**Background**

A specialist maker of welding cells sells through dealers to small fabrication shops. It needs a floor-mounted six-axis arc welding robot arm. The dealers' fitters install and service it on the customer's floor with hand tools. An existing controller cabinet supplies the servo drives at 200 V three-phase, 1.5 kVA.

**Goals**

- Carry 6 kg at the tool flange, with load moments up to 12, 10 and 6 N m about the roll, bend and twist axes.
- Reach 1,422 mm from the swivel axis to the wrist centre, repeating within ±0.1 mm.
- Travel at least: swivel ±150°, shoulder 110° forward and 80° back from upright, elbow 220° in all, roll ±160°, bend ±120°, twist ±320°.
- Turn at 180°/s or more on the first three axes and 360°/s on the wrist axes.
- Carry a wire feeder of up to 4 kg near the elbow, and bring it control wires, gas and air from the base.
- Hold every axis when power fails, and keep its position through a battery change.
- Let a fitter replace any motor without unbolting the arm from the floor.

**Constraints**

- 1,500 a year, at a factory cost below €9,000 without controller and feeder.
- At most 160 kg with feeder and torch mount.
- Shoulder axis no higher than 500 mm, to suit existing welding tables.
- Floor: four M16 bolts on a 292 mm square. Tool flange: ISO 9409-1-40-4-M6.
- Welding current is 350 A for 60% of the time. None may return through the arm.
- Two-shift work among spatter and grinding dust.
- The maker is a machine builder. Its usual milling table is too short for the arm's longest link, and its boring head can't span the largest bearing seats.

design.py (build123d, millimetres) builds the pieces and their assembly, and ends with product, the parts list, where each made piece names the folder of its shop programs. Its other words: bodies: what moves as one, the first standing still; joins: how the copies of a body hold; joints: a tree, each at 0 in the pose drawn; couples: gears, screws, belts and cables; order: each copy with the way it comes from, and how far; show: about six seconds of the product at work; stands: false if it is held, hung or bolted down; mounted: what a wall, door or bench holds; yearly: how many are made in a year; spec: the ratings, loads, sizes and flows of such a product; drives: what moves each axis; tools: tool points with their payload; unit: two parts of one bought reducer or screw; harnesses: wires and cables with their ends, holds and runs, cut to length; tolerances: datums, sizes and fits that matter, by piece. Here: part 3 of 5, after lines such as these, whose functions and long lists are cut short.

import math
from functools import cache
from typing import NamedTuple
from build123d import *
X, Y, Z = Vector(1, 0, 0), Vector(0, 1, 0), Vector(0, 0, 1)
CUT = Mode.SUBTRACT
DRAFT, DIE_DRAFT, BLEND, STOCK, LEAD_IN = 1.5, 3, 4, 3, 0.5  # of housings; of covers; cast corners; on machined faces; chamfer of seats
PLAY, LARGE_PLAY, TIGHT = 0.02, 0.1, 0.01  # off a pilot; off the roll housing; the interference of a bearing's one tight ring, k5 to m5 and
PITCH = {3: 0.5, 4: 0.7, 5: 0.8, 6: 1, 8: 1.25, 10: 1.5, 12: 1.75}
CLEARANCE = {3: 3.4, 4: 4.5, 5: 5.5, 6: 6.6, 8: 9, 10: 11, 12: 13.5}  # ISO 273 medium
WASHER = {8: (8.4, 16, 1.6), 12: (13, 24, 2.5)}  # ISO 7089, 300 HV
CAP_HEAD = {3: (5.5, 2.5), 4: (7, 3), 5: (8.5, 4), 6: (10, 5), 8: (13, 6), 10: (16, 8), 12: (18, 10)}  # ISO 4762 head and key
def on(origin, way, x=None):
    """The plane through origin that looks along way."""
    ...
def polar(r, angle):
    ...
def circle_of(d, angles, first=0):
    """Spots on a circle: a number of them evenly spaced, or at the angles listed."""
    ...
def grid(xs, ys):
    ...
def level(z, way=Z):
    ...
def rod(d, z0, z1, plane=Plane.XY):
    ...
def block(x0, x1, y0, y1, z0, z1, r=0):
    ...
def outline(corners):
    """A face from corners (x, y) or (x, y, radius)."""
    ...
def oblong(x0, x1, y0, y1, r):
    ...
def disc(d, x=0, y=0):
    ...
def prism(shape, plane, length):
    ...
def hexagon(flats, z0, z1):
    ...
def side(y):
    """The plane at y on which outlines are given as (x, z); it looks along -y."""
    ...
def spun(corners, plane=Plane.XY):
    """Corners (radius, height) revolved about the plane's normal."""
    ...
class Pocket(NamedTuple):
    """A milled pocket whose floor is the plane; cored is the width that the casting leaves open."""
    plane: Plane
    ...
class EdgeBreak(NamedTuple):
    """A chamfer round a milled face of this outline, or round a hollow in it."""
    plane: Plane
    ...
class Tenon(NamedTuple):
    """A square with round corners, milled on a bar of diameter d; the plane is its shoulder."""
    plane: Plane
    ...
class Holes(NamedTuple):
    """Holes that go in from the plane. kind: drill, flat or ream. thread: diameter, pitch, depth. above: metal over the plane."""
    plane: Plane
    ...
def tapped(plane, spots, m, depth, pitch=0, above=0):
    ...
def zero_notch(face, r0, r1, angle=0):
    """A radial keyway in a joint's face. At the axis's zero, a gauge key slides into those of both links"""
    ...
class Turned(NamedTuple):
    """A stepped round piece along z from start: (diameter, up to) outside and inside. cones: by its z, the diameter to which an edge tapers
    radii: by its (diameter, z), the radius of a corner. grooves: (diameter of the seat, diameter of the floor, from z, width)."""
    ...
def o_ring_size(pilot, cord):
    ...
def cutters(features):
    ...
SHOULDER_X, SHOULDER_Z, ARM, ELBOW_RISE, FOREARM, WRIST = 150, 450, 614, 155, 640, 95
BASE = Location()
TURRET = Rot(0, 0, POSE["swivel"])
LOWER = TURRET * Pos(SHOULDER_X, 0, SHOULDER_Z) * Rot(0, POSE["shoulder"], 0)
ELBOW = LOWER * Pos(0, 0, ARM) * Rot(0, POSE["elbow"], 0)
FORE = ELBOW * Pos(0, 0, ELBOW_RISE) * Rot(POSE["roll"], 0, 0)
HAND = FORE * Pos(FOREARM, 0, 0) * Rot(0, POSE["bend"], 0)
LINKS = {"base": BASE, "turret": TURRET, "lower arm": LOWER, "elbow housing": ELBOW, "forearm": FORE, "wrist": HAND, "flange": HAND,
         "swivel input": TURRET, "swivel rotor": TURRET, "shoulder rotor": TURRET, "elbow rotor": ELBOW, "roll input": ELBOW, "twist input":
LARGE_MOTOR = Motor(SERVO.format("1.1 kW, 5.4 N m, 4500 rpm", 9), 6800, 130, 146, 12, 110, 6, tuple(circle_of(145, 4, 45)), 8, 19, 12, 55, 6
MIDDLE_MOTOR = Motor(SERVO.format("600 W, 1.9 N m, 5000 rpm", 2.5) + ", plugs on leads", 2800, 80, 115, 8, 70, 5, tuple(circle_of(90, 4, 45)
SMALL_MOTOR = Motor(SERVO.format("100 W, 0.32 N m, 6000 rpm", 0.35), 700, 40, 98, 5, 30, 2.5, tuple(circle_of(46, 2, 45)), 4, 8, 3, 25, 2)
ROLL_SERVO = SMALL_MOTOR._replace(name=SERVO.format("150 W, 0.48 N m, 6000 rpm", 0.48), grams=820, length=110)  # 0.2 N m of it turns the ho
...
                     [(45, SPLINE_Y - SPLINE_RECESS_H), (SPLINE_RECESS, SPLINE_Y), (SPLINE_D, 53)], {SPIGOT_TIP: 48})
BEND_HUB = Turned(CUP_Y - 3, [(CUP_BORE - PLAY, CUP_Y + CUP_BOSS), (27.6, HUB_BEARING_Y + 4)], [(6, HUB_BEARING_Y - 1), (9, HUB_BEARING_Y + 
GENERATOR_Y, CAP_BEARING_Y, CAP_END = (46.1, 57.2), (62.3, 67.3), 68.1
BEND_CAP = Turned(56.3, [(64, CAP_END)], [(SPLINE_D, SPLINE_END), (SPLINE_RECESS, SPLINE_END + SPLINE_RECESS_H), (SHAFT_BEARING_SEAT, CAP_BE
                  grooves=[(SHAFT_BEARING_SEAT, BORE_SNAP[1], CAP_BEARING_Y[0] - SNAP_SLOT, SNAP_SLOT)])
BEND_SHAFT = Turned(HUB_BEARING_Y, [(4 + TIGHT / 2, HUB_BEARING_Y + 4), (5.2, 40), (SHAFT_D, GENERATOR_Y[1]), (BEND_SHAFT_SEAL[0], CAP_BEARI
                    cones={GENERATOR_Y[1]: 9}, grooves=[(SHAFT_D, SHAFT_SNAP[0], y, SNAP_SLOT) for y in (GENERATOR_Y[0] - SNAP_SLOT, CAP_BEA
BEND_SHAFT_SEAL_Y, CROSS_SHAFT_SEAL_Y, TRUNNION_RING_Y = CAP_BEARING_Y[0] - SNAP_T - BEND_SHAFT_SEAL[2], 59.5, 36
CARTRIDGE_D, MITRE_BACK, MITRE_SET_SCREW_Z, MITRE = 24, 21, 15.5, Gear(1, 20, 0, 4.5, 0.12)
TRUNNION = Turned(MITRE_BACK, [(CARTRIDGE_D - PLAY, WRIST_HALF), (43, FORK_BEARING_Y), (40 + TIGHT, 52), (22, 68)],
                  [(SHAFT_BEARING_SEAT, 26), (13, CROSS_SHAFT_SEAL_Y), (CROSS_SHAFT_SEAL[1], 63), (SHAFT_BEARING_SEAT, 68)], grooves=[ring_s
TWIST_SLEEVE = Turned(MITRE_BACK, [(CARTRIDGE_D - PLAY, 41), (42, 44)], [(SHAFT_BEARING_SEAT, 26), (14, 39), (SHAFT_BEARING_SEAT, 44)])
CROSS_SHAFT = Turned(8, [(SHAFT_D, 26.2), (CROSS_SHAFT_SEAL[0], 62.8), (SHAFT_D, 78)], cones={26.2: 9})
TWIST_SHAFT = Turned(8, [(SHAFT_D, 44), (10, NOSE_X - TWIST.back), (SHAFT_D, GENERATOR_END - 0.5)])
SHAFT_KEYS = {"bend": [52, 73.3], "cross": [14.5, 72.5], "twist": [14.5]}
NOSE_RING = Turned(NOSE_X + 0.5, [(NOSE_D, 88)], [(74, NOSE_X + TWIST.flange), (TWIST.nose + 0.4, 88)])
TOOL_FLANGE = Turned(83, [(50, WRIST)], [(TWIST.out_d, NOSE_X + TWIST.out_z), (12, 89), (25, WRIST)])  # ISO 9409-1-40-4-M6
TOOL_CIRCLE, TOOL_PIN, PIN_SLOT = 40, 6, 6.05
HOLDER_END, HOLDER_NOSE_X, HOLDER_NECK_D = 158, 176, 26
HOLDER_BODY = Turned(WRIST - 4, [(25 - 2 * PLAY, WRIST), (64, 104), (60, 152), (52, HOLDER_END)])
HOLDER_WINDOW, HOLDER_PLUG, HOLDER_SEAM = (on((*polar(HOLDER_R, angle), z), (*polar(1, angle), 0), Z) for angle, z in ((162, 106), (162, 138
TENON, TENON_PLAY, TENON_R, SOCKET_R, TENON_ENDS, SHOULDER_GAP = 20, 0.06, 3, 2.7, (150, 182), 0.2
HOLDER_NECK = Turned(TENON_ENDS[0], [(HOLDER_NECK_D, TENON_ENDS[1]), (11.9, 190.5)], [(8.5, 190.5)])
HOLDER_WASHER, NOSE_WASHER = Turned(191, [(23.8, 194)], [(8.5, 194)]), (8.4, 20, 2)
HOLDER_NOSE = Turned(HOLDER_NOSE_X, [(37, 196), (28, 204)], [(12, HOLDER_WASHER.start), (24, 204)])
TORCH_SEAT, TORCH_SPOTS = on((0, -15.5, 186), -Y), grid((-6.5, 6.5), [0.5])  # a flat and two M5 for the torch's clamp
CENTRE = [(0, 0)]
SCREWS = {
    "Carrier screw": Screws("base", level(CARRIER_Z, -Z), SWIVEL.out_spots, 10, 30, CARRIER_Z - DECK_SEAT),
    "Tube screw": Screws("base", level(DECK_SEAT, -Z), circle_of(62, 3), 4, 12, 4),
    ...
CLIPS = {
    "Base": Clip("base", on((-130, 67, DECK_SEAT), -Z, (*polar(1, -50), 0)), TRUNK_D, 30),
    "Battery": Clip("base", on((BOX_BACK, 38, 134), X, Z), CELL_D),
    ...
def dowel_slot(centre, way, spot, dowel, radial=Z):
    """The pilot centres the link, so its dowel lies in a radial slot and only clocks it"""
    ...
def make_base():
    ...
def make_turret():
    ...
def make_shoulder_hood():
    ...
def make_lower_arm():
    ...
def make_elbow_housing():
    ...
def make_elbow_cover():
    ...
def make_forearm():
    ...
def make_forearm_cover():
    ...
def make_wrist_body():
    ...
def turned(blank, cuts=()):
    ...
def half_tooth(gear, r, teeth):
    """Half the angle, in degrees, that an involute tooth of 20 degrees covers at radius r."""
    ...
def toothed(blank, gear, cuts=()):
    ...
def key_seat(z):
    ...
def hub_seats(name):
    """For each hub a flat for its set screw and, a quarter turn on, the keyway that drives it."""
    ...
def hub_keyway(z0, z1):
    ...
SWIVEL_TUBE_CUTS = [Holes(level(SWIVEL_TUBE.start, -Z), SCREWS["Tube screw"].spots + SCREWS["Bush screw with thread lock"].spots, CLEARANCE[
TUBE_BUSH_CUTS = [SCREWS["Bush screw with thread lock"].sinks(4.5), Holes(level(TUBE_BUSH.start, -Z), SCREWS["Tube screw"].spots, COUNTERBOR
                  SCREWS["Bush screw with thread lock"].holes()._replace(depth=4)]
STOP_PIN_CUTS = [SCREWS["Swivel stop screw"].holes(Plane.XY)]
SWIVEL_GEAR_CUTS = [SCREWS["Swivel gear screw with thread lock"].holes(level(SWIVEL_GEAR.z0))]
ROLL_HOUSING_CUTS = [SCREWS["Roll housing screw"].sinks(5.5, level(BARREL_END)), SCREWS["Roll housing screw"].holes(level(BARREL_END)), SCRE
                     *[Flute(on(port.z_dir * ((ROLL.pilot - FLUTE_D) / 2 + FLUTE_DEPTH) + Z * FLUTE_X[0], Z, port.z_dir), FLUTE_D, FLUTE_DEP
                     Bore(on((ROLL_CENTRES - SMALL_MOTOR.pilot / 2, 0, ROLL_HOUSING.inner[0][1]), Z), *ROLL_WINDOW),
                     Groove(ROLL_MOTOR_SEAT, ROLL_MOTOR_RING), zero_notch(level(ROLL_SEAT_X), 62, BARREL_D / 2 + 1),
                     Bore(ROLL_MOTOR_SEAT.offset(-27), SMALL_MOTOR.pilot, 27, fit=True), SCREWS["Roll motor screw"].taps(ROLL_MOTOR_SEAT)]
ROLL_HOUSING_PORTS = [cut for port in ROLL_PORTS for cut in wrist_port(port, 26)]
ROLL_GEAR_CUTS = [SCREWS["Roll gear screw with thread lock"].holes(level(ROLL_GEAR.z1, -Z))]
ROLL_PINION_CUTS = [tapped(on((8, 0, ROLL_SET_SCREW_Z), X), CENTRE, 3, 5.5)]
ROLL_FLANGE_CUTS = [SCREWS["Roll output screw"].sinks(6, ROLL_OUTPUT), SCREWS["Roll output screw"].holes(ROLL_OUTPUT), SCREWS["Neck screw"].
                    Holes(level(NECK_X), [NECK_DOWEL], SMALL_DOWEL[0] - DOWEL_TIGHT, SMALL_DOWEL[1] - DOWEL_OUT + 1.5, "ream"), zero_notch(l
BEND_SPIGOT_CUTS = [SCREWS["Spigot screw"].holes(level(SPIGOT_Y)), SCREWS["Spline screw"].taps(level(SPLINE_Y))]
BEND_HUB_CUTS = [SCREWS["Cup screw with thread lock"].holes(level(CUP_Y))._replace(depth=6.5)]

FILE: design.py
BEND_CAP_CUTS = [SCREWS["Spline screw"].sinks(CAP_END - SPLINE_Y - SCREWS["Spline screw"].grip, level(SPLINE_Y)), SCREWS["Spline screw"].holes(level(SPLINE_Y))._replace(depth=3.5),
                 tapped(level(CAP_END), [BEND_INLET_SPOT], 6, 8)]
TRUNNION_CUTS = [SCREWS["Trunnion screw"].holes(level(WRIST_HALF))]
TWIST_SLEEVE_CUTS = [SCREWS["Sleeve screw"].holes(level(41))]
TWIST_SHAFT_HOLE = SCREWS["Generator screw with thread lock"].taps(level(GENERATOR_END - 0.5))
NOSE_RING_CUTS = [SCREWS["Nose screw"].sinks(9, level(NOSE_X)), Holes(level(NOSE_X + 17), TWIST.spots, CLEARANCE[4], 11.5),
                  zero_notch(level(NOSE_RING.outer[0][1]), 25, NOSE_D / 2 + 1, 180)]
TOOL_PIN_SPOT = [(TOOL_CIRCLE / 2, 0)]
TOOL_FLANGE_CUTS = [SCREWS["Tool flange screw"].sinks(4.5, level(NOSE_X + TWIST.out_z)), SCREWS["Tool flange screw"].holes(level(NOSE_X + TWIST.out_z)),
                    SCREWS["Holder screw"].taps(level(WRIST), through=12), Holes(level(WRIST), TOOL_PIN_SPOT, TOOL_PIN, 7, "ream"),
                    zero_notch(level(NOSE_RING.outer[0][1] + ZERO_DEPTH), 25, 31, 180)._replace(top=8)]
HOLDER_BODY_CUTS = [SCREWS["Holder screw"].sinks(16, level(WRIST)), SCREWS["Holder screw"].holes(level(WRIST)),
                    SCREWS["Holder nose screw with thread lock"].taps(level(TENON_ENDS[0]))._replace(above=HOLDER_END - TENON_ENDS[0]),
                    Pocket(on((0, 0, TENON_ENDS[0]), Z, X + Y), TENON, TENON, SOCKET_R, HOLDER_END - TENON_ENDS[0]),
                    Pocket(on((*TOOL_PIN_SPOT[0], WRIST + 5.5), -Z), TOOL_PIN + 2, PIN_SLOT, PIN_SLOT / 2, 5.5),  # a radial slot for the pin
                    Pocket(HOLDER_WINDOW.offset(-2), 13, 11, 2.2, 4), tapped(HOLDER_PLUG, CENTRE, 4, 6), Pocket(HOLDER_SEAM.offset(-1), 44, 3.5, 1.75, 1)]
HOLDER_NECK_CUTS = [Tenon(on((0, 0, mouth - way * SHOULDER_GAP), Z * way, X + Y), HOLDER_NECK_D, TENON - TENON_PLAY, TENON_R, abs(floor - mouth) + SHOULDER_GAP)
                    for mouth, floor, way in zip((HOLDER_END, HOLDER_NOSE_X), TENON_ENDS, (-1, 1))]
HOLDER_NOSE_CUTS = [Pocket(TORCH_SEAT, 36, 24, 6.5, 3), tapped(TORCH_SEAT, TORCH_SPOTS, 5, 6), Pocket(on((0, 0, TENON_ENDS[1]), -Z, X + Y), TENON, TENON, SOCKET_R, TENON_ENDS[1] - HOLDER_NOSE_X)]


def make_swivel_tube():
    return turned(SWIVEL_TUBE, SWIVEL_TUBE_CUTS)


def make_tube_bush():
    return turned(TUBE_BUSH, TUBE_BUSH_CUTS)


def make_swivel_stop_pin():
    return turned(STOP_PIN, STOP_PIN_CUTS)


def make_swivel_gear():
    return toothed(SWIVEL_GEAR_BLANK, SWIVEL_GEAR, SWIVEL_GEAR_CUTS)


def make_swivel_pinion():
    wheel = toothed(SWIVEL_PINION_BLANK, SWIVEL_PINION)
    with BuildPart() as pinion:
        add(wheel)
        add(block(0, KEYWAY_TO, -LARGE_MOTOR.key / 2, LARGE_MOTOR.key / 2, 160, 220), mode=CUT)
    return pinion.part


def make_roll_housing():
    return turned(ROLL_HOUSING, ROLL_HOUSING_CUTS + ROLL_HOUSING_PORTS)


def make_roll_tube():
    return turned(ROLL_TUBE)


def make_roll_gear():
    return toothed(ROLL_GEAR_BLANK, ROLL_GEAR, ROLL_GEAR_CUTS)


def make_roll_pinion():
    wheel = toothed(ROLL_PINION_BLANK, ROLL_PINION, ROLL_PINION_CUTS)
    with BuildPart() as pinion:
        add(wheel)
        add(hub_keyway(ROLL_PINION_BLANK.start, ROLL_PINION.z1), mode=CUT)
    return pinion.part


def make_roll_flange():
    return turned(ROLL_FLANGE, ROLL_FLANGE_CUTS)


def make_bend_spigot():
    return turned(BEND_SPIGOT, BEND_SPIGOT_CUTS)


def make_bend_hub():
    return turned(BEND_HUB, BEND_HUB_CUTS)


def make_bend_cap():
    return turned(BEND_CAP, BEND_CAP_CUTS)


def make_bend_shaft():
    return turned(BEND_SHAFT, hub_seats("bend"))


def make_trunnion():
    return turned(TRUNNION, TRUNNION_CUTS)


def make_cross_shaft():
    return turned(CROSS_SHAFT, hub_seats("cross"))


def make_twist_sleeve():
    return turned(TWIST_SLEEVE, TWIST_SLEEVE_CUTS)


def make_twist_shaft():
    return turned(TWIST_SHAFT, [*hub_seats("twist"), TWIST_SHAFT_HOLE])


def make_nose_ring():
    return turned(NOSE_RING, NOSE_RING_CUTS)


def make_tool_flange():
    return turned(TOOL_FLANGE, TOOL_FLANGE_CUTS)


def make_torch_holder():
    return turned(HOLDER_BODY, HOLDER_BODY_CUTS)


def make_holder_insulator():
    return turned(HOLDER_NECK, HOLDER_NECK_CUTS)


def make_holder_insulating_ring():
    return turned(HOLDER_WASHER)


def make_holder_nose():
    return turned(HOLDER_NOSE, HOLDER_NOSE_CUTS)


# ---------------------------------------------------------------- sheet, rod and board


def on_plate(plane, spots=CENTRE):
    """Spots of a plane on the connector plate's inside, as seen from outside."""
    return [tuple(REAR.to_local_coords(plane.from_local_coords(spot)))[:2] for spot in spots]


def sheet_taps(spots, m, pitch=0, t=REAR_T):
    return tapped(level(t), spots, m, t + 2 * (pitch or PITCH[m]), pitch)


CONNECTOR_PLATE_CUTS = [sheet_taps(SCREWS["Socket screw"].spots, 4), sheet_taps(on_plate(BOARD_SEAT, BOARD_HOLES), 3), sheet_taps(on_plate(CLIPS["Battery"].plane), 5),
                        sheet_taps([BASE_GREASE_SPOT, *BASE_AIR_SPOTS], 12, pitch=1), sheet_taps([BASE_USER_SPOT], USER_M, pitch=1.5)]
MOTOR_PLATE_CUTS = [sheet_taps(SMALL_MOTOR.spots, 4, t=MOTOR_PLATE_T)]
BRACKET_SCREWS = ("Bracket screw with thread lock", "Feeder screw", "Upright screw")


def screw_holes(*names):
    return [disc(CLEARANCE[SCREWS[name].m], *spot) for name in names for spot in SCREWS[name].spots]


def plate(blank, t, cuts=()):
    with BuildPart() as piece:
        extrude(blank, amount=t, dir=Z)
        if cuts:
            add(cutters(cuts), mode=CUT)
    return piece.part


def connector_plate_blank():
    with BuildSketch() as blank:
        add(outline(oblong(-86, 86, 10, 180, 6)))
        add(screw_holes("Connector plate screw"), mode=CUT)
        with Locations(*SOCKET_SPOTS):
            RectangleRounded(*SOCKET_CUTOUT, 2, mode=CUT)
    return blank.face()


def make_connector_plate():
    return plate(connector_plate_blank(), REAR_T, CONNECTOR_PLATE_CUTS)


def glide_plate_blank():
    with BuildSketch() as blank:
        Circle(GLIDE_D / 2)
        add(screw_holes("Glide plate screw with thread lock"), mode=CUT)
    return blank.face()


def make_glide_plate():
    return plate(glide_plate_blank(), THIN_T)


def vent_plate_blank():
    with BuildSketch() as blank:
        RectangleRounded(VENT_W, VENT_H, 5)
        add(screw_holes("Vent screw with thread lock"), mode=CUT)
        with Locations(*VENT_SLOTS):
            SlotOverall(*VENT_SLOT, mode=CUT)
    return blank.face()


def make_vent_plate():
    return plate(vent_plate_blank(), THIN_T)


def exit_plate_blank(inset=0):
    with BuildSketch() as blank:
        add(outline(EXIT_PLATE))
        if inset:
            offset(amount=-inset)
        add([*screw_holes("Exit plate screw"), disc(GLAND_M + 0.3)], mode=CUT)
    return blank.face()


def make_exit_plate():
    return plate(exit_plate_blank(), PLATE_T)


def make_gland_plate():
    return plate(exit_plate_blank(EXIT_STEP), THIN_T)


def cable_guard_blank():
    with BuildSketch() as blank:
        add(outline(GUARD_PLATE))
        add(screw_holes("Guard screw with thread lock"), mode=CUT)
    return blank.face()


GUARD_CUTS = [EdgeBreak(face, outline(GUARD_PLATE)) for face in (level(THIN_T), on((0, 0, 0), -Z, -X))]


def make_cable_guard():
    return plate(cable_guard_blank(), THIN_T, GUARD_CUTS)


def window_cover_blank():
    with BuildSketch() as blank:
        RectangleRounded(*WINDOW_COVER)
        add(screw_holes("Lower window screw with thread lock"), mode=CUT)
    return blank.face()


def make_window_cover():
    return plate(window_cover_blank(), THIN_T)


def motor_plate_blank():
    with BuildSketch() as blank:
        RectangleRounded(*MOTOR_PLATE, 4)
        Circle(SMALL_MOTOR.pilot / 2 + 0.15, mode=CUT)
        with Locations(*MOTOR_PLATE_SPOTS):  # slots to tension the belt
            SlotCenterToCenter(BELT_TAKE_UP, CLEARANCE[4], rotation=90, mode=CUT)
    return blank.face()


def make_motor_plate():
    return plate(motor_plate_blank(), MOTOR_PLATE_T, MOTOR_PLATE_CUTS)


def bearing_retainer_blank():
    with BuildSketch() as blank:
        Circle(RETAINER[1] / 2)
        Circle(RETAINER[0] / 2, mode=CUT)
        add([*screw_holes("Retainer screw"), disc(ZERO_PIN + 0.6, *ZERO_PIN_SPOT[0])], mode=CUT)
    return blank.face()


def make_bearing_retainer():
    return plate(bearing_retainer_blank(), PLATE_T)


FEEDER_SPOTS = [(x - FEEDER_X, y) for x, y in SCREWS["Feeder screw"].spots]


def feeder_insulator_blank():
    with BuildSketch() as blank:
        add(outline(FEEDER_BASE))
        offset(amount=3)
        with Locations(*FEEDER_SPOTS):
            Circle(CLEARANCE[5] / 2, mode=CUT)
    return blank.face()


def make_feeder_insulator():
    return plate(feeder_insulator_blank(), INSULATOR_T)


def make_stop_angle():
    """It lies on the lug's top, z = 0, and hangs down before its face, x = 0."""
    low = -BEND_R - PAD_H
    with BuildPart() as angle:
        with BuildSketch(Plane.XZ):
            add(outline([(-ANGLE_L, 0), (0, 0, BEND_R), (0, low), (PLATE_T, low), (PLATE_T, PLATE_T, BEND_R + PLATE_T), (-ANGLE_L, PLATE_T)]))
        extrude(amount=PAD_W / 2, both=True)
        with Locations(*ANGLE_SPOTS):
            Hole(CLEARANCE[5] / 2)
    return angle.part


def make_stop_buffer():
    with BuildPart() as pad:
        Box(PAD_T, PAD_W, PAD_H)
    return pad.part


def make_plug_collar():
    with BuildPart() as collar:
        with BuildSketch():
            RectangleRounded(*COLLAR)
            offset(amount=-COLLAR_WALL, mode=CUT)
        extrude(amount=COLLAR_H)
    return collar.part


def channel(span, *screws):
    """A plate on z = 0 with both long edges folded down."""
    outer, inner, low = TRAY_W / 2, TRAY_W / 2 - PLATE_T, PLATE_T - TRAY_FLANGE
    with BuildPart() as piece:
        with BuildSketch(Plane.YZ.offset(span[0])):
            add(outline([(-outer, low), (-inner, low), (-inner, 0, BEND_R), (inner, 0, BEND_R), (inner, low), (outer, low),
                         (outer, PLATE_T, BEND_R + PLATE_T), (-outer, PLATE_T, BEND_R + PLATE_T)]))
        extrude(amount=span[1] - span[0])
        extrude(screw_holes(*screws), amount=PLATE_T, dir=Z, mode=CUT)
    return piece.part


def make_feeder_bracket():
    return channel(BRACKET_X, *BRACKET_SCREWS)


def make_cable_tray():
    return channel(TRAY_X, "Tray screw with thread lock")


def make_tray_tail():
    tip, up = -Vector(polar(TAIL_L, TAIL_BEND)), Vector(polar(PLATE_T, 90 + TAIL_BEND))
    knee = -PLATE_T * math.tan(math.radians(TAIL_BEND / 2))
    with BuildPart() as tail:
        with BuildSketch(Plane.XZ):
            add(outline([(TAIL_LAP, 0), (TAIL_LAP, PLATE_T), (knee, PLATE_T, BEND_R + PLATE_T), tuple(tip + up), tuple(tip), (0, 0, BEND_R)]))
        extrude(amount=TAIL_W / 2, both=True)
        with Locations(TAIL_SLOPE), Locations(*CLEAT_SPOTS):
            Hole(CLEARANCE[5] / 2)
    return tail.part


def make_rod_upright():
    front, back = UPRIGHT_X, UPRIGHT_X - PLATE_T
    with BuildPart() as upright:
        with BuildSketch(Plane.XZ):
            add(outline([(front - UPRIGHT_FOOT, 0), (front, 0, BEND_R + PLATE_T), (front, UPRIGHT_H), (back, UPRIGHT_H), (back, PLATE_T, BEND_R), (front - UPRIGHT_FOOT, PLATE_T)]))
        extrude(amount=UPRIGHT_W / 2, both=True)
        extrude(screw_holes("Upright screw"), amount=PLATE_T, dir=Z, mode=CUT)
        with BuildSketch(Plane.YZ.offset(back)):
            add([disc(d, y, OUTLET_Z) for y, d in UPRIGHT_HOLES.items()])
        extrude(amount=PLATE_T, mode=CUT)
    return upright.part


def make_cable_rod():
    with BuildPart() as support:
        with BuildLine(Plane.XZ):
            first = Line((0, 0), (ROD_RUN[0], 0))
            bend = JernArc(first @ 1, (1, 0), ROD_BEND_R, -ROD_BEND)
            Line(bend @ 1, bend @ 1 + (bend % 1) * ROD_RUN[1])
        with BuildSketch(Plane.YZ):
            Circle(ROD_D / 2)
        sweep()
        chamfer(support.faces().filter_by(GeomType.PLANE).edges(), 2 * LEAD_IN)
    return support.part


def make_battery_board():
    with BuildPart() as board:
        with BuildSketch():
            Rectangle(BOARD_W, BOARD_H)
            with Locations(*BOARD_HOLES):
                Circle(1.6, mode=CUT)
        extrude(amount=BOARD_T)
    return board.part


# ---------------------------------------------------------------- bought parts


def pins(d, z0, z1, spots):
    return [rod(d, z0, z1, on((*spot, 0), Z)) for spot in spots]


@cache
def make_cap_screw(m, length):
    head, key = CAP_HEAD[m]
    with BuildPart() as screw:
        add(spun([(0, -length), (0.4 * m, -length), (m / 2, 0.1 * m - length), (m / 2, 0), (head / 2, 0), (head / 2, 0.9 * m), (0.45 * head, m), (0, m)]))
        add(hexagon(key, 0.45 * m, m), mode=CUT)
    return screw.part


@cache
def make_set_screw(m, length):
    with BuildPart() as screw:
        add(spun([(0, -length), (0.38 * m, -length), (m / 2, 0.12 * m - length), (m / 2, 0), (0, 0)]))
        add(hexagon(m / 2, -0.4 * length, 0), mode=CUT)
    return screw.part


@cache
def make_ring(bore, outside, width):
    return turned(Turned(0, [(outside, width)], [(bore, width)]))


@cache
def make_pin(d, length):
    return turned(Turned(0, [(d, length)]))


@cache
def make_key():
    with BuildPart() as key:
        with BuildSketch():
            SlotOverall(KEY_L, KEY_W)
        extrude(amount=KEY_W)
        chamfer(key.faces().sort_by(Axis.Z)[0].edges() + key.faces().sort_by(Axis.Z)[-1].edges(), 0.2)
    return key.part


@cache
def bearing_ring(bore, outside, width, inner):
    """The inner ring carries the row of balls as one bead, which runs in the outer ring's groove; the smallest size is two plain rings"""
    track, ball = bore + 0.32 * (outside - bore), 0.12 * (outside - bore)
    blank = Turned(0, [(track if inner else outside, width)], [(bore if inner else track + 0.1, width)])
    with BuildPart() as ring:
        revolve(blank.section(), Axis.Z)
        if ball > 0.75:
            with Locations((0, 0, width / 2)):
                Torus(track / 2, ball if inner else ball + 0.05, mode=Mode.ADD if inner else CUT)
    return ring.part


def make_inner_ring(bore, outside, width):
    return bearing_ring(bore, outside, width, True)


def make_outer_ring(bore, outside, width):
    return bearing_ring(bore, outside, width, False)


@cache
def make_shaft_seal(bore, outside, width):
    """The open side, toward the grease, is z = 0."""
    lip = [(5, 0), (5, 8), (1, 8), (0, 3), (0, 2), (1, 1), (2, 6), (4, 6), (4, 0)]  # in fifths of its wall and eighths of its width
    with BuildPart() as seal:
        add(spun([(bore / 2 + (outside - bore) * r / 10, width * z / 8) for r, z in lip]))
    return seal.part


@cache
def make_snap_ring(bore, outside):
    with BuildPart() as ring:
        with BuildSketch():
            Circle(outside / 2)
            Circle(bore / 2, mode=CUT)
            Rectangle(outside, bore / 4, align=(Align.MIN, Align.CENTER), mode=CUT)
        extrude(amount=SNAP_T)
    return ring.part


@cache
def make_o_ring(bore, cord):
    with BuildPart() as ring:
        Torus((bore + cord) / 2, cord / 2)
    return ring.part


def o_ring_groove(pilot, cord, z):
    return rod(pilot + 1, z - 0.68 * cord, z + 0.68 * cord) - rod(o_ring_size(pilot, cord)[0], z - cord, z + cord)


@cache
def make_motor(motor):
    s, body = motor.square, -0.78 * motor.length
    with BuildPart() as case:
        with BuildSketch():
            RectangleRounded(s, s, s / 12)
            with Locations(*motor.spots):
                Circle(CLEARANCE[motor.m] / 2, mode=CUT)
        extrude(amount=-motor.flange)
        with BuildSketch(level(-motor.flange)) as frame:  # stator and brake; the corners leave room for the screws
            Rectangle(s, s)
            chamfer(frame.vertices(), s - 2 * abs(motor.spots[0][0]) + 1.42 * motor.m)
        extrude(amount=body + motor.flange)
        add(spun([(0, body), (0.4 * s, body), (0.38 * s, -motor.length, s / 16), (0, -motor.length)]))  # encoder
        add(spun([(0, 0), (motor.pilot / 2, 0), (motor.pilot / 2, motor.pilot_h - LEAD_IN), (motor.pilot / 2 - LEAD_IN, motor.pilot_h), (0, motor.pilot_h)]))
        add([mouth * (rod(11, -11, 0) if motor.leads else block(-9, 9, -7, 7, -11, 0) if motor.centre_m else block(-7, 7, -5.5, 5.5, -10, 0)) for mouth in motor.sockets()])
        add([rod(s / 2 + 1, body * 0.7 - 0.3, -motor.flange - 3.7), rod(1.25 * motor.shaft + 0.1, body - 0.3, motor.pilot_h)], mode=CUT)
        if motor.centre_m:
            add(prism(SOCKET_PAD, motor.socket_pad(), -14))
            add(o_ring_groove(motor.pilot, MOTOR_CORD, MOTOR_RING_Z), mode=CUT)
    return case.part


def key_of(motor, z0, z1, over=0.0):
    return block(0, motor.shaft / 2 + 0.42 * motor.key + over, -motor.key / 2, motor.key / 2, z0, z1)


@cache
def make_rotor(motor):
    body = -0.78 * motor.length
    with BuildPart() as rotor:
        revolve(Turned(body, [(1.25 * motor.shaft, body * 0.7), (motor.square / 2, -motor.flange - 4), (1.25 * motor.shaft, motor.shoulder), (motor.shaft, motor.tip)]).section(), Axis.Z)
        if motor.centre_m:
            add(key_of(motor, motor.shoulder + 4, motor.tip - 3))
            add(rod(motor.centre_m, motor.tip - 17, motor.tip), mode=CUT)
        else:
            add(block(FLAT_AT, 9, -9, 9, motor.shoulder + 2, motor.tip), mode=CUT)
            add(Rot(0, 0, 90) * key_of(motor, motor.shoulder + 5, motor.tip - 1))
    return rotor.part


def make_reducer_case(unit, sealed=False):
    blank = Turned(-unit.back, [(unit.pilot - PLAY, 0), (unit.od, unit.flange), (unit.nose, unit.front)], [(unit.bore, 2), (unit.out_d + 0.1, unit.front)])
    with BuildPart() as case:
        revolve(blank.section(), Axis.Z)
        add(pins(CLEARANCE[unit.m], 0, unit.flange, unit.spots), mode=CUT)
        if sealed:
            add(o_ring_groove(unit.pilot, CASE_CORD, CASE_RING_Z), mode=CUT)
    return case.part


def make_reducer_output(unit, ring=0, dowel=(), spot=(), cranks=()):
    with BuildPart() as output:
        revolve(Turned(2.1, [(unit.out_d - PLAY, unit.out_z)], [(unit.out_bore, unit.out_z)]).section(), Axis.Z)
        add(pins(unit.out_m, unit.out_z - 2.2 * unit.out_m, unit.out_z, unit.out_spots), mode=CUT)
        if ring:
            floor = unit.out_z - 0.8 * CASE_CORD
            add(rod(ring + 2.72 * CASE_CORD, floor, unit.out_z) - rod(ring, floor, unit.out_z), mode=CUT)
        if dowel:  # ordered with a slot for the arm's dowel, so that nothing is pressed through its bearings
            add(dowel_slot((0, 0, unit.out_z), Z, spot, dowel, Y).solids(), mode=CUT)
        if cranks:  # grease passes through their open bearings
            add(pins(CRANK_BORE, 0, unit.out_z, cranks), mode=CUT)
    return output.part


def make_swivel_input_sleeve():
    top = SLEEVE_BEARING_Z + 10
    with BuildPart() as sleeve:
        revolve(Turned(DISC_Z - 1.5, [(60, 157), (96, SWIVEL_GEAR.z0), (64, SLEEVE_BEARING_Z), (60 + TIGHT, top)], [(52, top)]).section(), Axis.Z)
        add(pins(6, 157, SWIVEL_GEAR.z0, SCREWS["Swivel gear screw with thread lock"].spots), mode=CUT)
    return sleeve.part


def make_input_gear(unit, motor, screw):
    """The cycloidal reducer's own input gear, on the motor's shaft; its teeth are left off"""
    end = motor.tip + SCREWS[screw].grip
    with BuildPart() as gear:
        revolve(Turned(motor.shoulder, [(unit.bore - 0.6, motor.tip + 4), (unit.out_bore - 0.6, end)], [(motor.shaft, motor.tip + 1), (CLEARANCE[motor.centre_m], end)]).section(), Axis.Z)
        add(key_of(motor, motor.shoulder, motor.tip, 0.3), mode=CUT)
    return gear.part


def make_roll_input_shaft():
    end = ROLL_SEAT_X + ROLL.out_z
    with BuildPart() as shaft:
        revolve(Turned(ROLL_GEAR.z1, [(42, ROLL_SEAT_X - ROLL.back - 0.4), (35, end)], [(ROLL_HOLLOW, end)]).section(), Axis.Z)
        add(pins(3, ROLL_GEAR.z1, ROLL_GEAR.z1 + 5, SCREWS["Roll gear screw with thread lock"].spots), mode=CUT)
    return shaft.part


def make_twist_wave_generator():
    with BuildPart() as cam:
        add(rod(TWIST.bore - 0.6, -TWIST.back, GENERATOR_END - NOSE_X))
        add(rod(SHAFT_D, -TWIST.back, 2) - block(FLAT_AT, 9, -9, 9, 1 - TWIST.back, 5), mode=CUT)
    return cam.part


def make_circular_spline():
    with BuildPart() as ring:
        revolve(Turned(0, [(SPLINE_D, SPLINE_W)], [(43.3, SPLINE_W)]).section(), Axis.Z)
        add(pins(3.5, 0, SPLINE_W, SPLINE_SPOTS), mode=CUT)
    return ring.part


def make_flexspline():
    low = -CUP_DEPTH
    with BuildPart() as cup:
        add(spun([(CUP_BORE / 2, low), (13.6, low), (13.6, low + 1), (21.4, low + 1, 2), (21.4, SPLINE_W), (20.7, SPLINE_W), (20.7, low + 1.7, 1.3),
                  (13.6, low + 1.7), (13.6, low + CUP_BOSS), (CUP_BORE / 2, low + CUP_BOSS)]))
        add(pins(CLEARANCE[5], low, 0, CUP_SPOTS), mode=CUT)
    return cup.part


GENERATOR_SET_SCREW_Z = -2.4


def radial(z):
    return on((0, 0, z), X)


def make_wave_generator():
    """Its hub looks into the cup."""
    hub, face = (y - SPLINE_Y for y in GENERATOR_Y)
    with BuildPart() as cam:
        revolve(Turned(hub, [(18.8, 0), (41, face)]).section(), Axis.Z)
        add([rod(SHAFT_D, hub, face), rod(3, 0, 10, radial(GENERATOR_SET_SCREW_Z)), hub_keyway(hub, face)], mode=CUT)
    return cam.part


def pitch_radius(teeth):
    return teeth * BELT_PITCH / (2 * math.pi)


BELT_LAND, BELT_BACK = 0.38, 0.8  # inside and outside the pitch line


@cache
def make_pulley(teeth, boss=True):
    tip = pitch_radius(teeth) - BELT_LAND
    with BuildPart() as pulley:
        with BuildSketch(level(1)):
            Circle(tip)
            with PolarLocations(tip - 0.3, teeth):
                Circle(0.95, mode=CUT)
        extrude(amount=PULLEY_W - 2)
        add([rod(2 * tip + 4, 0, 1), rod(2 * tip + 4, PULLEY_W - 1, PULLEY_W)] + [rod(10.4, -0.6, 0)] * boss)
        add([rod(SHAFT_D, -1, PULLEY_W), rod(3, 0, tip + 1, radial(PULLEY_W / 2)), hub_keyway(-1, PULLEY_W)], mode=CUT)
    return pulley.part

def make_belt(driven, centres):
    """Round the driven pulley at the origin and the motor's at -centres; the teeth in mesh are left off"""
    r0, r1 = pitch_radius(driven), pitch_radius(SMALL_PULLEY)
    lean = math.degrees(math.asin((r0 - r1) / centres))

    def loop(h):
        (x0, y0), (x1, y1) = polar(r0 + h, 90 + lean), polar(r1 + h, 90 + lean)
        return Wire([Edge.make_three_point_arc((x0, -y0), (r0 + h, 0), (x0, y0)), Edge.make_line((x0, y0), (x1 - centres, y1)),
                     Edge.make_three_point_arc((x1 - centres, y1), (-centres - r1 - h, 0), (x1 - centres, -y1)), Edge.make_line((x1 - centres, -y1), (x0, -y0))])

    tooth = outline([(-1, 0.1), (-0.5, -1.1), (0.5, -1.1), (1, 0.1)])
    steps = range(3 * BELT_PITCH, int(centres) - 2 * BELT_PITCH - 1, BELT_PITCH)
    with BuildPart() as belt:
        with BuildSketch():
            add(Face(loop(BELT_BACK), [loop(-BELT_LAND)]))
            add([Rot(0, 0, turn) * Pos(way * s, r0 - BELT_LAND) * tooth for turn, way in ((lean, -1), (180 - lean, 1)) for s in steps])
        extrude(amount=BELT_W / 2, both=True)
    return belt.part


@cache
def make_mitre_gear():
    """The pitch cone's apex is the origin."""
    r, root2 = MITRE.module * MITRE.teeth / 2, math.sqrt(2)
    toe = 1 - MITRE.z1 / (r * root2)
    flank = [(r + h / root2, root2 * half_tooth(MITRE, r * root2 + h, MITRE.teeth * root2), r - h / root2) for h in (-1.5, -0.7, 0, 0.5, 1)]
    heel = [Vector(*polar(radius, way * angle), z) for way in (1, -1) for radius, angle, z in flank[::way]]
    tooth = Solid.make_loft([Wire.make_polygon([p * (f * 2 * r / (p.X + p.Z)) for p in heel]) for f in (toe + 0.01, 0.99)], ruled=True)
    root = (r - 1.25 / root2, r + 1.25 / root2)
    with BuildPart() as gear:
        add(spun([(SHAFT_D / 2, root[1] * toe), (root[0] * toe, root[1] * toe), root, (8, 12), (8, MITRE_BACK - MITRE_SHIM[2]), (SHAFT_D / 2, MITRE_BACK - MITRE_SHIM[2])]))
        add([Rot(0, 0, 360 * k / MITRE.teeth) * tooth for k in range(MITRE.teeth)])
        add([rod(3, 0, 9, radial(MITRE_SET_SCREW_Z)), hub_keyway(0, MITRE_BACK)], mode=CUT)
    return gear.part


@cache
def make_clip(d):
    x, r = d / 2 + CLIP_REACH, d / 2 + CLIP_BAND
    with BuildPart() as clip:
        with BuildSketch(Plane.XZ):
            add([disc(2 * r - 0.1, x, r), outline(oblong(-5.5, x, 0, 2, 0))])
            add(disc(d, x, r), mode=CUT)
        extrude(amount=6, both=True)
        add(rod(5.3, 0, 2), mode=CUT)
    return clip.part


@cache
def make_post(m, length):
    with BuildPart() as post:
        add([hexagon(1.25 * m + 1.75, 0, length), rod(m, -1.4 * m, 0)])
        add(rod(m, length - 2 * m, length), mode=CUT)
    return post.part


@cache
def make_gland():
    with BuildPart() as gland:
        revolve(Turned(-10, [(GLAND_M, 0), (40, 12)], [(CONDUIT_D, 12)]).section(), Axis.Z)
        add(hexagon(41, 0, 4) - rod(38, 0, 4))
    return gland.part


def make_lock_nut(m):
    with BuildPart() as nut:
        add(hexagon(m + 4, -5, 0))
        Hole(m / 2)
    return nut.part


@cache
def make_nylon_nut():
    with BuildPart() as nut:
        add([hexagon(8, 0, 4.7), rod(7.5, 4.7, 6.2)])
        Hole(2.5)
    return nut.part


@cache
def make_cleat_half():
    with BuildPart() as half:
        with BuildSketch():
            RectangleRounded(*CLEAT)
            add(screw_holes("Cleat screw"), mode=CUT)
        extrude(amount=CLEAT_H)
        Cylinder(WELD_CABLE_D / 2, 2 * CLEAT[0], rotation=(0, 90, 0), mode=CUT)
    return half.part


GREASE_NIPPLE_D = 6  # thread, major diameter
GREASE_NIPPLE_DEEP = 5.5  # length of the thread
GREASE_NIPPLE_AF = 7  # hexagon, across flats
GREASE_NIPPLE_BODY = 3  # height of the hexagon
GREASE_NIPPLE_ANGLE = 0  # the head's lean from the thread's axis
GREASE_NIPPLE_Z = 3  # height at which the head's axis leaves the thread's
GREASE_NIPPLE_OUT = 0  # along the head's axis to its foot
GREASE_NIPPLE_HEAD = 6.5  # diameter of the head's bead, which the coupler grips


@cache
def make_grease_nipple():
    lean = math.radians(GREASE_NIPPLE_ANGLE)
    along = (math.sin(lean), 0, math.cos(lean))
    with BuildPart() as nipple:
        Cylinder(GREASE_NIPPLE_D / 2, GREASE_NIPPLE_DEEP, align=(Align.CENTER, Align.CENTER, Align.MAX))
        chamfer(nipple.edges().group_by(Axis.Z)[0], 0.6)
        with BuildSketch():
            RegularPolygon(GREASE_NIPPLE_AF / 2, 6, major_radius=False, rotation=30)  # a flat faces +x
        extrude(amount=GREASE_NIPPLE_BODY)
        with BuildSketch(Plane(origin=(0, 0, GREASE_NIPPLE_Z), x_dir=(along[2], 0, -along[0]), z_dir=(0, -1, 0))):  # half the head
            f = GREASE_NIPPLE_OUT
            Polygon((0, 0), (3, 0), (3, f), (2.45, f + 1.4), (2.45, f + 2.8), (GREASE_NIPPLE_HEAD / 2, f + 3.8), (GREASE_NIPPLE_HEAD / 2, f + 4.9), (1.6, f + 7.5), (0, f + 7.5), align=None)
        revolve(axis=Axis((0, 0, GREASE_NIPPLE_Z), along))
        with Locations(Plane(origin=(0, 0, GREASE_NIPPLE_Z), x_dir=(along[2], 0, -along[0]), z_dir=along).offset(GREASE_NIPPLE_OUT + 7.5)):
            Cylinder(1, 1, mode=Mode.SUBTRACT)
            with Locations((0, 0, -0.9)):
                Sphere(0.9)  # the ball that closes it
        with Locations((0, 0, -GREASE_NIPPLE_DEEP)):
            Cylinder(1.25, GREASE_NIPPLE_DEEP + GREASE_NIPPLE_Z, align=(Align.CENTER, Align.CENTER, Align.MIN), mode=Mode.SUBTRACT)
    return nipple.part


@cache
def make_heavy_socket():
    with BuildPart() as socket:
        add(prism(oblong(-21.5, 21.5, -46.5, 46.5, 4), Plane.XY, 4))
        add(prism(oblong(-21.5, 21.5, -36.5, 36.5, 5), level(4), 25))
        add(prism(oblong(-17, 17, -32, 32, 2), level(-10), 10))
        add(prism(oblong(-17, 17, -32, 32, 2), level(17), 12), mode=CUT)
        add(pins(1.6, 17, 25, grid(range(-10, 11, 4), range(-21, 22, 7))))
        for end in (-1, 1):  # two locking levers on their pivots
            add([rod(8, 21, 28.5, on((0, 18 * end, 14), X * flank)) for flank in (-1, 1)])
            add(Rot(0, 0, 90 - 90 * end) * (block(-28, 28, 12, 51, 10, 32, 2) - block(-24, 24, 0, 47, 0, 50) - block(-24, 24, 0, 60, 0, 22)))
        add(pins(CLEARANCE[4], 0, 4, SOCKET_HOLES), mode=CUT)
    return socket.part


@cache
def make_user_socket():
    with BuildPart() as socket:
        add([rod(USER_M, -9, 0), hexagon(19, 0, 4), rod(13, 4, 15)])
        add(pins(1, 8, 15, circle_of(6.4, 9) + circle_of(2.4, 3)), mode=CUT)
    return socket.part


@cache
def make_air_union():
    with BuildPart() as union:
        add([rod(10, -14, -8), rod(12, -8, 0), hexagon(14, 0, 5), rod(12, 5, 16)])
        Hole(2)
    return union.part


def make_grease_union():
    with BuildPart() as union:
        add([rod(10, -14, -8), rod(12, -8, 0), hexagon(14, 0, GREASE_UNION_H)])
        Hole(2)
        add(rod(GREASE_NIPPLE_D, 0, GREASE_UNION_H), mode=CUT)
    return union.part


def make_gas_union():
    with BuildPart() as union:
        add([rod(GAS_M, -GAS_THREAD, 0), hexagon(14, 0, 7), rod(10, 7, GAS_UNION_L)])
        Hole(2)
    return union.part


def make_grease_elbow():
    with BuildPart() as elbow:
        add([rod(6, -5, 0), hexagon(10, 0, 4), spun([(0, 4), (6, 4), (6, GREASE_ELBOW_H + 7, 1), (0, GREASE_ELBOW_H + 7)]), rod(11, 0, GREASE_ELBOW_REACH, radial(GREASE_ELBOW_H))])
        add([rod(3, -5, GREASE_ELBOW_H), rod(4, -2, GREASE_ELBOW_REACH, radial(GREASE_ELBOW_H))], mode=CUT)
    return elbow.part


WIRE_Z = OUTLET_Z - INSULATOR_T
FEEDER_PORTS = {  # the mouth, its diameter and the port's length, with what is sunk in the body
    "lead": (on((-68, -6, 44), -X), 12, 12), "gas": (on((-68, 12, 24), -X), 12, 12), "air": (on((-68, 30, 24), -X), 12, 12), "current": (on((-68, -28, 24), -X), 22, 12),
    "wire": (on((-68, TORCH_Y, WIRE_Z), -X), 10, 12), "valve": (on((72, -8, 76), X), 12, 12),
    "torch gas": (on((111, GAS_Y, WIRE_Z), X), 12, 33), "torch": (on((114, TORCH_Y, WIRE_Z), X), 18, 36),
}


def make_wire_feeder():
    with BuildPart() as feeder:
        add(prism(FEEDER_BASE, Plane.XY, FEEDER_FOOT))
        add(block(-60, 62, -44, 44, 1, 92, 6))  # roll drive
        add(spun([(0, -46), (33, -46, 4), (33, 52, 6), (14, 56, 2), (13, 64, 3), (0, 64)], on((-30, 0, 82), -Y)))  # motor
        add(block(44, 66, -48, -20, 44, 82, 2))  # pressure lever
        add(block(56, 84, GAS_Y - 8, TORCH_Y + 11, WIRE_Z - 11, WIRE_Z + 11, 2))  # adapter, in which gas and current join the wire
        add([rod(d, -length, 0, mouth) for mouth, d, length in FEEDER_PORTS.values()])
        torch, gas = FEEDER_PORTS["torch"][0], FEEDER_PORTS["torch gas"][0]
        add([rod(3, -190, 0, torch), rod(11, -28, 0, torch)], mode=CUT)  # the wire's way, and the socket for the torch's cable
        add([rod(4, -43, 0, gas), rod(GAS_M, -GAS_THREAD - 2, 0, gas), rod(2.5, GAS_Y, TORCH_Y, on((72, 0, WIRE_Z), Y))], mode=CUT)
        add(pins(8, 0, FEEDER_FOOT, FEEDER_SPOTS), mode=CUT)
    return feeder.part


# ---------------------------------------------------------------- places

BEARINGS = {"Swivel bearing": (60, 78, 10), "Bend bearing": (50, 65, 7), "Fork bearing": (40, 52, 7), "Hub bearing": (4, 9, 4), "Shaft bearing": (8, 16, 5)}
CROSS_SHAFT_AXIS = Plane(CROSS_AXIS.location * Rot(0, 0, 180 / MITRE.teeth))
TWIST_SHAFT_AXIS = on((0, 0, 0), X, -Y)
BELT_Y = PULLEY_Y + PULLEY_W / 2
SET_SCREW = 4
ROD_START = Plane(ROOF.location * Pos(ROD_AT[0], -(TRAY_W + ROD_D) / 2, ROD_AT[1]))
FEEDER = Plane(ROOF.location * Pos(FEEDER_X, 0, PLATE_T + INSULATOR_T))
GLANDS = [TURRET * EXIT.offset(EXIT_T).location, ELBOW * ENTRY.location]


def at(link, plane, z=0, spot=(0, 0)):
    return link * plane.location * Pos(*spot, z)


SHAFT_BEARINGS = [at(FORE, FAR_CHEEK, CAP_BEARING_Y[0]), at(HAND, CROSS_AXIS, MITRE_BACK), at(HAND, CROSS_AXIS, 63), at(HAND, TWIST_AXIS, MITRE_BACK), at(HAND, TWIST_AXIS, 39)]
WRIST_MOTORS = [at(FORE, BEND_PLATE), at(FORE, TWIST_PLATE)]
ROLL_ROTOR = at(ELBOW, ROLL_PINION_AXIS, ROLL_BACK)
KEYS = [at(at(link, axis), key_seat(z)) for name, link, axis in (("bend", FORE, FAR_CHEEK), ("cross", HAND, CROSS_SHAFT_AXIS), ("twist", HAND, TWIST_SHAFT_AXIS)) for z in SHAFT_KEYS[name]]
STOP_ANGLES = [at(link, seat, LUG_H) for link, seats in ((TURRET, SHOULDER_STOPS), (ELBOW, ELBOW_STOPS)) for seat in seats]
NUTS = [at(ELBOW, SCREWS[name].plane, -PLATE_T, spot) * Rot(180, 0, 0) for name in ("Feeder screw", "Upright screw", "Cleat screw") for spot in SCREWS[name].spots]
SMALL_PULLEYS = [at(FORE, BEND_PLATE, PULLEY_Y - LEDGE_Y), at(FORE, TWIST_PLATE, PULLEY_Y - LEDGE_Y), at(HAND, CROSS_SHAFT_AXIS, PULLEY_Y)]
SET_SCREWS = [hub * radial(0).offset(FLAT_AT + SET_SCREW).location for hub in (
    at(ELBOW, ROLL_PINION_AXIS, ROLL_SET_SCREW_Z), at(FORE, FAR_CHEEK, SPLINE_Y + GENERATOR_SET_SCREW_Z), at(FORE, FAR_CHEEK, BELT_Y),
    *[pulley * Pos(0, 0, PULLEY_W / 2) for pulley in SMALL_PULLEYS], at(HAND, CROSS_SHAFT_AXIS, MITRE_SET_SCREW_Z), at(HAND, TWIST_SHAFT_AXIS, MITRE_SET_SCREW_Z))]
SWIVEL_ROTOR = on(SWIVEL_MOTOR.origin, -Z, PINION_AXIS.x_dir)
HEAVY_SOCKETS = [at(BASE, REAR, REAR_T, spot) for spot in SOCKET_SPOTS]
USER_SOCKETS = [at(BASE, REAR, REAR_T, BASE_USER_SPOT), at(ELBOW, ELBOW_REAR, 0, ELBOW_USER_SPOT)]
AIR_UNIONS = [at(BASE, REAR, REAR_T, spot) for spot in BASE_AIR_SPOTS] + [at(ELBOW, ELBOW_REAR, 0, spot) for spot in ELBOW_AIR_SPOTS]
GREASE_UNION, GAS_UNION = at(BASE, REAR, REAR_T, BASE_GREASE_SPOT), at(at(ELBOW, FEEDER), FEEDER_PORTS["torch gas"][0])
GREASE_LINKS = {"turret": (BASE, TURRET), "shoulder": (LOWER, TURRET), "elbow": (LOWER, ELBOW)}
ROLL_INLET, ROLL_OUTLET = (at(at(ELBOW, ROLL_AXIS), port) for port in ROLL_PORTS)
WRIST_PLUGS = [ROLL_OUTLET, *[at(HAND, port) for port in WRIST_PORTS], at(FORE, FAR_CHEEK, CAP_END, BEND_INLET_SPOT)]


def screws(name):
    s = SCREWS[name]
    return [at(LINKS[s.link], s.plane, s.grip, spot) * make_cap_screw(s.m, s.length) for spot in s.spots]


def washers(name):
    s = SCREWS[name]
    return [at(LINKS[s.link], s.plane, s.grip - WASHER[s.m][2], spot) * make_ring(*WASHER[s.m]) for spot in s.spots]


def clip(name):
    c = CLIPS[name]
    return at(LINKS[c.link], c.seat()) * make_clip(c.d)


def post(name):
    c = CLIPS[name]
    return at(LINKS[c.link], c.plane) * make_post(5, c.post)


if __name__ == "__main__":
    motor_plate, forearm_cover, window_cover = make_motor_plate(), make_forearm_cover(), make_window_cover()
    stop_angle, stop_buffer = make_stop_angle(), make_stop_buffer()
    assembly = Compound(children=[
        BASE * make_base(),  # Base-1
        BASE * make_swivel_tube(),  # Swivel tube-1
        BASE * make_tube_bush(),  # Tube bush-1
        at(BASE, level(GLIDE_Z - THIN_T)) * make_glide_plate(),  # Glide plate-1
        GREASE_UNION * make_grease_union(),  # Grease union-1
        at(BASE, SUMP_PORT) * make_grease_elbow(),  # Grease elbow-1
        at(BASE, REAR) * make_connector_plate(),  # Connector plate-1
        *[place * make_heavy_socket() for place in HEAVY_SOCKETS],  # Controller socket
        *[place * make_user_socket() for place in USER_SOCKETS],  # User socket
        *[place * make_air_union() for place in AIR_UNIONS],  # Air union
        at(BASE, BOARD) * make_battery_board(),  # Battery board-1
        *[at(BASE, BOARD_SEAT, 0, spot) * make_post(3, BOARD_POST) for spot in BOARD_HOLES],  # Board post
        CLIPS["Battery"].loop() * turned(Turned(-25, [(CELL_D, 25)])),  # Battery-1
        TURRET * make_turret(),  # Turret-1
        TURRET * make_shoulder_hood(),  # Shoulder hood-1
        at(TURRET, VENT) * make_vent_plate(),  # Vent plate-1
        at(TURRET, EXIT) * make_exit_plate(),  # Exit plate-1
        at(TURRET, EXIT, PLATE_T) * make_gland_plate(),  # Gland plate-1
        at(TURRET, SWIVEL_SEAT) * make_reducer_case(SWIVEL, True),  # Swivel reducer case-1
        at(BASE, level(DISC_Z, -Z)) * make_reducer_output(SWIVEL, CARRIER_RING, cranks=CRANK_SPOTS),  # Swivel reducer carrier-1
        at(TURRET, GEAR_AXIS) * make_swivel_input_sleeve(),  # Swivel reducer input-1
        at(TURRET, GEAR_AXIS) * make_swivel_gear(),  # Swivel gear-1
        at(TURRET, PINION_AXIS) * make_swivel_pinion(),  # Swivel pinion-1
        at(TURRET, PINION_AXIS, SWIVEL_PINION.z0 - PINION_WASHER[2]) * make_ring(*PINION_WASHER),  # Pinion washer-1
        at(TURRET, level(SLEEVE_BEARING_Z)) * make_inner_ring(*BEARINGS["Swivel bearing"]),  # Swivel bearing inner ring-1
        at(TURRET, level(SLEEVE_BEARING_Z)) * make_outer_ring(*BEARINGS["Swivel bearing"]),  # Swivel bearing outer ring-1
        at(TURRET, level(TUBE_SEAL_Z)) * make_shaft_seal(*TUBE_SEAL),  # Tube seal-1
        at(TURRET, SWIVEL_SEAT, CASE_RING_Z) * make_o_ring(*o_ring_size(SWIVEL.pilot, CASE_CORD)),  # Swivel O-ring-1
        at(TURRET, SHOULDER_SEAT, CASE_RING_Z) * make_o_ring(*o_ring_size(SHOULDER.pilot, CASE_CORD)),  # Shoulder O-ring-1
        at(ELBOW, ELBOW_SEAT, CASE_RING_Z) * make_o_ring(*o_ring_size(ELBOW_GEAR.pilot, CASE_CORD)),  # Elbow O-ring-1
        at(BASE, level(DECK_SEAT), 0.68 * CASE_CORD) * make_o_ring(TUBE_D, CASE_CORD),  # Tube O-ring-1
        at(BASE, level(CARRIER_Z), 0.4 * CASE_CORD) * make_o_ring(CARRIER_RING, CASE_CORD),  # Carrier O-ring-1
        at(LOWER, SCREWS["Shoulder output screw"].plane, -0.4 * CASE_CORD) * make_o_ring(LARGE_FACE_RING, CASE_CORD),  # Output O-ring-1
        at(LOWER, SCREWS["Elbow output screw"].plane, -0.4 * CASE_CORD) * make_o_ring(SMALL_FACE_RING, CASE_CORD),  # Elbow output O-ring-1
        *[at(TURRET, seat) * make_motor(LARGE_MOTOR) for seat in (SWIVEL_MOTOR, SHOULDER_MOTOR)],  # Main motor
        *[at(TURRET, seat) * make_rotor(LARGE_MOTOR) for seat in (SWIVEL_ROTOR, SHOULDER_MOTOR)],  # Main motor rotor
        *[at(TURRET, seat, MOTOR_RING_Z) * make_o_ring(*o_ring_size(LARGE_MOTOR.pilot, MOTOR_CORD)) for seat in (SWIVEL_MOTOR, SHOULDER_MOTOR)],  # Main motor O-ring
        at(TURRET, SHOULDER_SEAT) * make_reducer_case(SHOULDER, True),  # Shoulder reducer case-1
        at(LOWER, side(SHOULDER_SEAT.origin.Y)) * make_reducer_output(SHOULDER, LARGE_FACE_RING, LARGE_DOWEL, SHOULDER_DOWEL),  # Shoulder reducer output-1
        at(TURRET, SHOULDER_MOTOR) * make_input_gear(SHOULDER, LARGE_MOTOR, "Shoulder input screw with thread lock"),  # Shoulder reducer input-1
        at(TURRET, STOP_SEAT) * make_swivel_stop_pin(),  # Swivel stop pin-1
        at(TURRET, STOP_SEAT, STOP_SLEEVE_Z) * make_ring(*STOP_SLEEVE),  # Swivel stop buffer-1
        *[place * stop_angle for place in STOP_ANGLES],  # Stop angle
        *[place * Pos(PLATE_T + PAD_T / 2, 0, -BEND_R - PAD_H / 2) * stop_buffer for place in STOP_ANGLES],  # Stop buffer
        at(LOWER, SCREWS["Shoulder output screw"].plane, -DOWEL_OUT, SHOULDER_DOWEL) * make_pin(*LARGE_DOWEL),  # Large dowel-1
        at(LOWER, SCREWS["Elbow output screw"].plane, -DOWEL_OUT, ELBOW_DOWEL) * make_pin(*SMALL_DOWEL),  # Small dowel-1
        at(FORE, SCREWS["Neck screw"].plane, DOWEL_OUT - SMALL_DOWEL[1], NECK_DOWEL) * make_pin(*SMALL_DOWEL),  # Small dowel-2
        *washers("Shoulder output screw"),  # Shoulder output washer
        *washers("Elbow output screw"),  # Elbow output washer
        LOWER * make_lower_arm(),  # Lower arm-1
        at(LOWER, GUARD) * make_cable_guard(),  # Cable guard-1
        *[at(LOWER, seat) * window_cover for seat in WINDOW_SEATS],  # Window cover
        ELBOW * make_elbow_housing(),  # Elbow housing-1
        ELBOW * make_elbow_cover(),  # Elbow cover-1
        at(ELBOW, ELBOW_SEAT) * make_reducer_case(ELBOW_GEAR, True),  # Elbow reducer case-1
        at(LOWER, ELBOW_SEAT, 0, (0, ARM)) * make_reducer_output(ELBOW_GEAR, SMALL_FACE_RING, SMALL_DOWEL, ELBOW_DOWEL),  # Elbow reducer output-1
        at(ELBOW, ELBOW_MOTOR) * make_input_gear(ELBOW_GEAR, MIDDLE_MOTOR, "Elbow input screw with thread lock"),  # Elbow reducer input-1
        at(ELBOW, ELBOW_MOTOR) * make_motor(MIDDLE_MOTOR),  # Elbow motor-1
        at(ELBOW, ELBOW_MOTOR) * make_rotor(MIDDLE_MOTOR),  # Elbow motor rotor-1
        at(ELBOW, LEAD_PAD) * make_plug_collar(),  # Plug collar-1
        at(ELBOW, ELBOW_MOTOR, MOTOR_RING_Z) * make_o_ring(*o_ring_size(MIDDLE_MOTOR.pilot, MOTOR_CORD)),  # Elbow motor O-ring-1
        at(ELBOW, ROOF) * make_feeder_bracket(),  # Feeder bracket-1
        at(ELBOW, REAR_ROOF) * make_cable_tray(),  # Cable tray-1
        at(ELBOW, TAIL) * make_tray_tail(),  # Tray tail-1
        *[at(ELBOW, CLEAT_SEAT, CLEAT_H) * Rot(turn, 0, 0) * make_cleat_half() for turn in (180, 0)],  # Cleat half
        at(ELBOW, ROOF, PLATE_T) * make_rod_upright(),  # Rod upright-1
        at(ELBOW, ROD_START) * make_cable_rod(),  # Cable rod-1
        at(ELBOW, FEEDER) * make_wire_feeder(),  # Wire feeder-1
        GAS_UNION * make_gas_union(),  # Gas union-1
        at(ELBOW, FEEDER, -INSULATOR_T) * make_feeder_insulator(),  # Feeder insulator-1
        *[at(ELBOW, FEEDER, 0, spot) * turned(FEEDER_BUSH) for spot in FEEDER_SPOTS],  # Feeder bush
        at(ELBOW, ROLL_AXIS) * make_roll_housing(),  # Roll housing-1
        at(ELBOW, ROLL_AXIS) * make_roll_tube(),  # Roll tube-1
        at(ELBOW, ROLL_AXIS, ROLL_SEAT_X) * make_reducer_case(ROLL),  # Roll reducer case-1
        at(FORE, FORE_AXIS, ROLL_SEAT_X) * make_reducer_output(ROLL),  # Roll reducer output-1
        at(ELBOW, ROLL_AXIS) * make_roll_input_shaft(),  # Roll reducer input-1
        at(ELBOW, ROLL_AXIS) * make_roll_gear(),  # Roll gear-1
        at(ELBOW, ROLL_PINION_AXIS) * make_roll_pinion(),  # Roll pinion-1
        at(ELBOW, ROLL_AXIS, ROLL_GEAR.z0) * make_shaft_seal(*ROLL_SEAL),  # Roll seal-1
        at(ELBOW, ROLL_AXIS, (ROLL_RING_X + ROLL_SEAT_X) / 2) * make_o_ring(ROLL.pilot, MOTOR_CORD),  # Roll O-ring-1
        at(ELBOW, ROLL_AXIS, ROLL_GEAR_RING_X) * make_o_ring(*o_ring_size(ROLL_HOLLOW, FINE_CORD)),  # Roll gear O-ring-1
        at(ELBOW, ROLL_MOTOR, 0.4 * MOTOR_CORD) * make_o_ring(ROLL_MOTOR_RING, MOTOR_CORD),  # Roll motor O-ring-1
        at(ELBOW, ROLL_MOTOR) * make_motor(ROLL_SERVO),  # Roll motor-1
        ROLL_ROTOR * make_rotor(ROLL_SERVO),  # Roll motor rotor-1
        *[place * make_motor(SMALL_MOTOR) for place in WRIST_MOTORS],  # Wrist motor
        *[place * make_rotor(SMALL_MOTOR) for place in WRIST_MOTORS],  # Wrist motor rotor
        at(FORE, FORE_AXIS) * make_roll_flange(),  # Roll flange-1
        FORE * make_forearm(),  # Forearm-1
        *[at(FORE, seam) * forearm_cover for seam in (NEAR_COVER, FAR_COVER)],  # Forearm cover
        *[place * motor_plate for place in WRIST_MOTORS],  # Motor plate
        *[place * make_pulley(SMALL_PULLEY) for place in SMALL_PULLEYS],  # Small pulley
        at(FORE, FAR_CHEEK, PULLEY_Y) * make_pulley(LARGE_PULLEY, boss=False),  # Large pulley-1
        at(FORE, FAR_CHEEK, BELT_Y) * make_belt(LARGE_PULLEY, BEND_CENTRES),  # Bend belt-1
        at(FORE, NEAR_CHEEK, BELT_Y) * make_belt(SMALL_PULLEY, TWIST_CENTRES),  # Twist belt-1
        at(FORE, FAR_CHEEK) * make_bend_spigot(),  # Bend spigot-1
        at(FORE, FAR_CHEEK) * make_bend_cap(),  # Bend cap-1
        at(FORE, FAR_CHEEK) * make_bend_shaft(),  # Bend shaft-1
        *[at(FORE, FAR_CHEEK, y) * make_snap_ring(*SHAFT_SNAP) for y in (GENERATOR_Y[0] - SNAP_T, CAP_BEARING_Y[1])],  # Shaft snap ring
        at(FORE, FAR_CHEEK, CAP_BEARING_Y[0] - SNAP_T) * make_snap_ring(*BORE_SNAP),  # Bore snap ring-1
        at(FORE, FAR_CHEEK, BEND_SHAFT_SEAL_Y) * make_shaft_seal(*BEND_SHAFT_SEAL),  # Bend shaft seal-1
        at(HAND, BEND_AXIS, CUP_Y) * make_shaft_seal(*BEND_SEAL),  # Bend seal-1
        at(HAND, CROSS_AXIS, CROSS_SHAFT_SEAL_Y) * make_shaft_seal(*CROSS_SHAFT_SEAL),  # Cross shaft seal-1

        *[at(FORE, FAR_CHEEK, y) * make_o_ring(SPLINE_RING, FINE_CORD) for y in (SPLINE_Y - SPLINE_RECESS_H / 2, SPLINE_END + SPLINE_RECESS_H / 2)],  # Spline O-ring
        at(HAND, CROSS_AXIS, TRUNNION_RING_Y) * make_o_ring(*o_ring_size(CARTRIDGE_D, MOTOR_CORD)),  # Trunnion O-ring-1
        at(HAND, TWIST_AXIS, NOSE_X + CASE_RING_Z) * make_o_ring(*o_ring_size(TWIST.pilot, CASE_CORD)),  # Twist O-ring-1
        at(HAND, TWIST_AXIS, NOSE_X + TWIST.out_z - 0.4 * CASE_CORD) * make_o_ring(TWIST_FACE_RING, CASE_CORD),  # Twist output O-ring-1
        at(FORE, FAR_CHEEK, SPLINE_Y) * make_circular_spline(),  # Bend circular spline-1
        at(FORE, FAR_CHEEK, SPLINE_Y) * make_wave_generator(),  # Bend wave generator-1
        at(HAND, BEND_AXIS, SPLINE_Y) * make_flexspline(),  # Bend flexspline-1
        at(FORE, NEAR_CHEEK, LEDGE_Y) * make_bearing_retainer(),  # Bearing retainer-1
        at(FORE, NEAR_CHEEK, LEDGE_Y - FORK_SHIM[2]) * make_ring(*FORK_SHIM),  # Fork shim-1
        HAND * make_wrist_body(),  # Wrist body-1
        at(HAND, BEND_AXIS) * make_bend_hub(),  # Bend hub-1
